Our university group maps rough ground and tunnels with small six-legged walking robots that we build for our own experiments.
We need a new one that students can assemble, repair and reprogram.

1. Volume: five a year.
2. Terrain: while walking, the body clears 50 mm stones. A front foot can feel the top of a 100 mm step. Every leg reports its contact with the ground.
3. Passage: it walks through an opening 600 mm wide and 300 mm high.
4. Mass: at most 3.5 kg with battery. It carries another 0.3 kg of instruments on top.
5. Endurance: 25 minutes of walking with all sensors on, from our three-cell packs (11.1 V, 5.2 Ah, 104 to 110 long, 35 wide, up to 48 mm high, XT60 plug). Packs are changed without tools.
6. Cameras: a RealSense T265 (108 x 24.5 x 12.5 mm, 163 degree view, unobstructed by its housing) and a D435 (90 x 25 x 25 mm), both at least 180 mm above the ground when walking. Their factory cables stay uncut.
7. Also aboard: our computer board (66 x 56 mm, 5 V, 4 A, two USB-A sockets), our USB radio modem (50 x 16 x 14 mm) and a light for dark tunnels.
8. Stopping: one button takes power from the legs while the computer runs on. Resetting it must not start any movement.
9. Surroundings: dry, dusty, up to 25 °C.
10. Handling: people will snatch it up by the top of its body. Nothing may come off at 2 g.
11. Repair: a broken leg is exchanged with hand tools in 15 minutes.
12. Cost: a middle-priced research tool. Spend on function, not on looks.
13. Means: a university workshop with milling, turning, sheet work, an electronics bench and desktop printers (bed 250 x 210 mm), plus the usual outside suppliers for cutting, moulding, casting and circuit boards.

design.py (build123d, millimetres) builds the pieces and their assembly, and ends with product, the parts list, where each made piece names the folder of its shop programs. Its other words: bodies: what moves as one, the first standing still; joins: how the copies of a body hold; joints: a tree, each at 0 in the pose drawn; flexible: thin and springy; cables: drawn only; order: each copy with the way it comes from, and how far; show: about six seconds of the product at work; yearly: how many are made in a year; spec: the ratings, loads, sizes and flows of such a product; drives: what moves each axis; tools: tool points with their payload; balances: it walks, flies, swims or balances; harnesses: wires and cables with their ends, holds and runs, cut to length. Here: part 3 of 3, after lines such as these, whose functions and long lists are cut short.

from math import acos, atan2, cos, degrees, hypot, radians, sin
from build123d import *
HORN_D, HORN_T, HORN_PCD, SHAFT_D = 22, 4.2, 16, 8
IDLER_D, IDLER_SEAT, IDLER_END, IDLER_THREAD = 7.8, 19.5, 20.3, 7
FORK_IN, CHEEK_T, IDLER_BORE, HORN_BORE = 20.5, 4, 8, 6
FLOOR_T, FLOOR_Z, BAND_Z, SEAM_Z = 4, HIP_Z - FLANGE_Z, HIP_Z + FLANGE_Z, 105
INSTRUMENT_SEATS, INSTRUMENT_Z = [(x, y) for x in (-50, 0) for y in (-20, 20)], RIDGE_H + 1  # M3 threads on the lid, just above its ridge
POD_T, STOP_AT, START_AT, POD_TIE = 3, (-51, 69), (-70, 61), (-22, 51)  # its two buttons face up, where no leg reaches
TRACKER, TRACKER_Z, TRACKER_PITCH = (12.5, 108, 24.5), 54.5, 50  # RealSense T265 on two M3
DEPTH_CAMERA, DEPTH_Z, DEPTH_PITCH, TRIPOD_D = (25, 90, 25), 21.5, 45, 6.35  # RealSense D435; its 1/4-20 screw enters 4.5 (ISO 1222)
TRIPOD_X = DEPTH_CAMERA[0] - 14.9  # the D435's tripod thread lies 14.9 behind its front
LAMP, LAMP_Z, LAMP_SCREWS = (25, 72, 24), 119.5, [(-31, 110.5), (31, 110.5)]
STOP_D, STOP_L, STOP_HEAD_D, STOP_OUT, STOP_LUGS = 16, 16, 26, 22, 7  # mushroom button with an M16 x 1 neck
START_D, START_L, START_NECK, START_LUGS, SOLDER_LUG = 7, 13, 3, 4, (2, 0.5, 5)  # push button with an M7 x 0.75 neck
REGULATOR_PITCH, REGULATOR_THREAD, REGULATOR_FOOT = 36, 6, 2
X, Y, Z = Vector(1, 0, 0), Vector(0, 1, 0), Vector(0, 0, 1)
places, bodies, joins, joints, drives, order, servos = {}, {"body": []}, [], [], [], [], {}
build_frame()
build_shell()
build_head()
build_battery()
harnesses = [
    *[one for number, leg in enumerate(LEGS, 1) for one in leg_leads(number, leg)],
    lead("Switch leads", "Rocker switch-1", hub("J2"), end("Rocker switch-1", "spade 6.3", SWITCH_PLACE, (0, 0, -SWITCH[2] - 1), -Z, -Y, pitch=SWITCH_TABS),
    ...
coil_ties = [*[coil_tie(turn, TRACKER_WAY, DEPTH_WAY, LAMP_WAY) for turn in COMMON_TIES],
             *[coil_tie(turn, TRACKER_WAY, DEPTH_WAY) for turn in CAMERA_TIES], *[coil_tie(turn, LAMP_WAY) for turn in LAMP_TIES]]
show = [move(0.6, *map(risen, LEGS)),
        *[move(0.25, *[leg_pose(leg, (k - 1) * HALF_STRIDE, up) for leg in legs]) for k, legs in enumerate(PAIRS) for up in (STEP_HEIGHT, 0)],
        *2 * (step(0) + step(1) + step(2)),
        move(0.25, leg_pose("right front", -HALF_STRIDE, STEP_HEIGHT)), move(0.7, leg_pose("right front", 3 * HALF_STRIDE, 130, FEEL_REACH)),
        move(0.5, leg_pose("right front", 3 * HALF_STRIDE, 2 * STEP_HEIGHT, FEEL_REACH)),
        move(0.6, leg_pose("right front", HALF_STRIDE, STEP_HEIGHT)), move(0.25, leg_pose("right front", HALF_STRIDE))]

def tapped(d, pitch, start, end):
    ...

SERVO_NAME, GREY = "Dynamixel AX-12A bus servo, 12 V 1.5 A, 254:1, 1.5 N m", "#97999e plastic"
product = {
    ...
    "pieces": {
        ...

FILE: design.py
        "Servo case": {"bought": SERVO_NAME, "material": "PA6", "finish": "#1b1c20 plastic", "grams": 51,
                       "threads": [tapped(3, 0.5, (0, 0, -IDLER_END), (0, 0, IDLER_THREAD - IDLER_END))]},
        "Servo horn": {"bought": SERVO_NAME, "material": "acetal (POM)", "finish": "#1b1c20 plastic", "grams": 3,
                       "threads": [tapped(2, 0.4, hole.position + Z * FORK_IN, hole.position + Z * (FORK_IN - HORN_T))
                                   for hole in PolarLocations(HORN_PCD / 2, 4)]},
        # The servo's own case screws, which come fitted.
        "Servo screw": {"bought": SERVO_NAME, "material": "cold-heading steel C10C", "finish": "stainless steel", "grams": 0.5},
        "Idler washer": {"bought": "Robotis BPF-WA idler washer", "material": "acetal (POM)", "finish": "#d8d8d4 plastic", "grams": 0.1},
        "Pivot cap": {"bought": "Robotis BPF-BU flanged bush", "material": "acetal (POM)", "finish": "#d8d8d4 plastic", "grams": 0.3},
        "Foot": {"bought": "round-end rubber cap, bore 11 x 24", "material": "rubber", "finish": "black rubber", "grams": 5},
        "Grommet": {"bought": "oval grommet for a 26 x 12 slot in 1.5 sheet", "material": "rubber", "finish": "black rubber", "grams": 0.5},
        "Battery": {"bought": "lithium-polymer pack 3S 11.1 V 5200 mAh with XT60 lead", "finish": "#27408b plastic", "grams": 325},
        "Battery strap": {"bought": "hook-and-loop strap 20 x 250", "material": "fabric", "finish": "black fabric", "grams": 4},
        "Battery inlet": {"bought": "XT60 male panel plug, 30 A, with an AWG14 lead to a female XT60", "material": "PA6", "finish": "#e0b420 plastic", "grams": 5},
        "Regulator": {"bought": "step-down regulator in a finned aluminium case, 12 V in, 5 V 10 A out", "material": "aluminium 6063-T6",
                      "finish": "black paint", "grams": 42,
                      "threads": [tapped(3, 0.5, (x, 0, 0), (x, 0, REGULATOR_THREAD)) for x in (-REGULATOR_PITCH / 2, REGULATOR_PITCH / 2)]},
        "Bus adapter": {"bought": "USB to half-duplex TTL bus adapter, 5 V, 1 Mbit/s", "finish": "dark grey plastic", "grams": 9},
        "Computer": {"bought": "single-board computer 66 x 56 with fan cooler, 5 V 4 A", "finish": "#1f6b3a plastic", "grams": 95},
        "USB plug": {"bought": "angled USB-A plug of a camera cable", "material": "PVC", "finish": "#20232b plastic", "grams": 4},
        "Rocker switch": {"bought": "snap-in rocker switch 31 x 14, 12 V 30 A", "material": "PA6", "finish": "black plastic", "grams": 8},
        "Stop button": {"bought": "emergency stop switch, mushroom head, pull to reset, 1 NC, 24 V 2 A", "material": "PA6", "finish": "#c0281e plastic",
                        "grams": 15, "threads": [{**tapped(STOP_D, 1, (0, 0, 0), (0, 0, -STOP_L / 2)), "male": True}]},
        "Stop nut": {"bought": "panel nut M16 x 1", "material": "brass C360", "finish": "nickel", "grams": 3,
                     "threads": [tapped(STOP_D, 1, (0, 0, 0), (0, 0, 3))]},
        "Start button": {"bought": "momentary push switch, 1 NO, 24 V 1 A", "material": "PA6", "finish": "#2f7d3b plastic", "grams": 2,
                         "threads": [{**tapped(START_D, 0.75, (0, 0, START_NECK), (0, 0, -POD_T)), "male": True}]},
        "Start nut": {"bought": "panel nut M7 x 0.75", "material": "brass C360", "finish": "nickel", "grams": 0.8,
                      "threads": [tapped(START_D, 0.75, (0, 0, 0), (0, 0, 2))]},
        "Tie mount": {"bought": "screw-on cable tie mount 19 x 8", "material": "PA6", "finish": "black plastic", "grams": 0.3},
        "Tracking camera": {"bought": "RealSense T265 tracking camera, 5 V 1.5 W", "finish": "dark grey paint", "grams": 55,
                            "threads": [tapped(3, 0.5, (0, y, 0), (4.5, y, 0)) for y in (-TRACKER_PITCH / 2, TRACKER_PITCH / 2)]},
        "Depth camera": {"bought": "RealSense D435 depth camera, 5 V 3.5 W", "finish": "aluminium", "grams": 72,
                         "threads": [tapped(TRIPOD_D, 1.27, (TRIPOD_X, 0, -DEPTH_CAMERA[2] / 2), (TRIPOD_X, 0, 7 - DEPTH_CAMERA[2] / 2))]},
        "Lamp": {"bought": "LED lamp bar 12 V 3 W", "material": "aluminium 6063-T6", "finish": "aluminium", "grams": 45,
                 "threads": [tapped(3, 0.5, (0, y, z - LAMP_Z), (6.5, y, z - LAMP_Z)) for y, z in LAMP_SCREWS]},
        "Radio": {"bought": "USB radio modem 868 MHz, 5 V 0.5 W, with lead", "finish": "dark grey plastic", "grams": 18},
        "M2 screw": {"bought": "ISO7045 M2x8", "finish": "stainless steel"}, "M2 nut": {"bought": "ISO4032 M2"}, "M3 nut": {"bought": "ISO4032 M3"},
        "Latch screw": {"bought": "ISO7045 M2x6", "finish": "stainless steel"},
        "Pivot screw": {"bought": "ISO4762 M3x8", "finish": "blackened steel"},
        "Short screw": {"bought": "ISO4762 M3x6", "finish": "zinc steel"}, "Frame screw": {"bought": "ISO4762 M3x8", "finish": "zinc steel"},
        "Hull screw": {"bought": "ISO4762 M3x10", "finish": "zinc steel"}, "Camera screw": {"bought": "ISO4762 M3x22", "finish": "blackened steel"},
        "Tripod screw": {"bought": "socket cap screw 1/4-20 x 3/4", "material": "bolt steel 23MnB4", "finish": "blackened steel", "grams": 7,
                         "threads": [{**tapped(TRIPOD_D, 1.27, (0, 0, 0), (0, 0, -19)), "male": True}]},
        "Unit screw": {"bought": "TAPPING 2.2x6.5"}, "Bezel screw": {"bought": "TAPPING 2.2x9.5"},
        "Fender washer": {"bought": "fender washer 3.2 x 12 x 1", "material": "mild steel S235", "finish": "zinc steel", "grams": 0.8},
        "Insert": {"bought": "INSERT M3x4"},
    },
    "bodies": bodies, "joins": joins, "joints": joints, "drives": drives, "order": order, "show": show,
    "harnesses": harnesses, "cables": coil_ties,
    "tools": [{"on": "Lid-1", "at": [-25, 0, SEAM_Z + INSTRUMENT_Z], "payload_kg": 0.3}],
    "balances": True,
    "spec": {"grams": 2700, "volts": 11.1, "run_hours": 0.42},
}
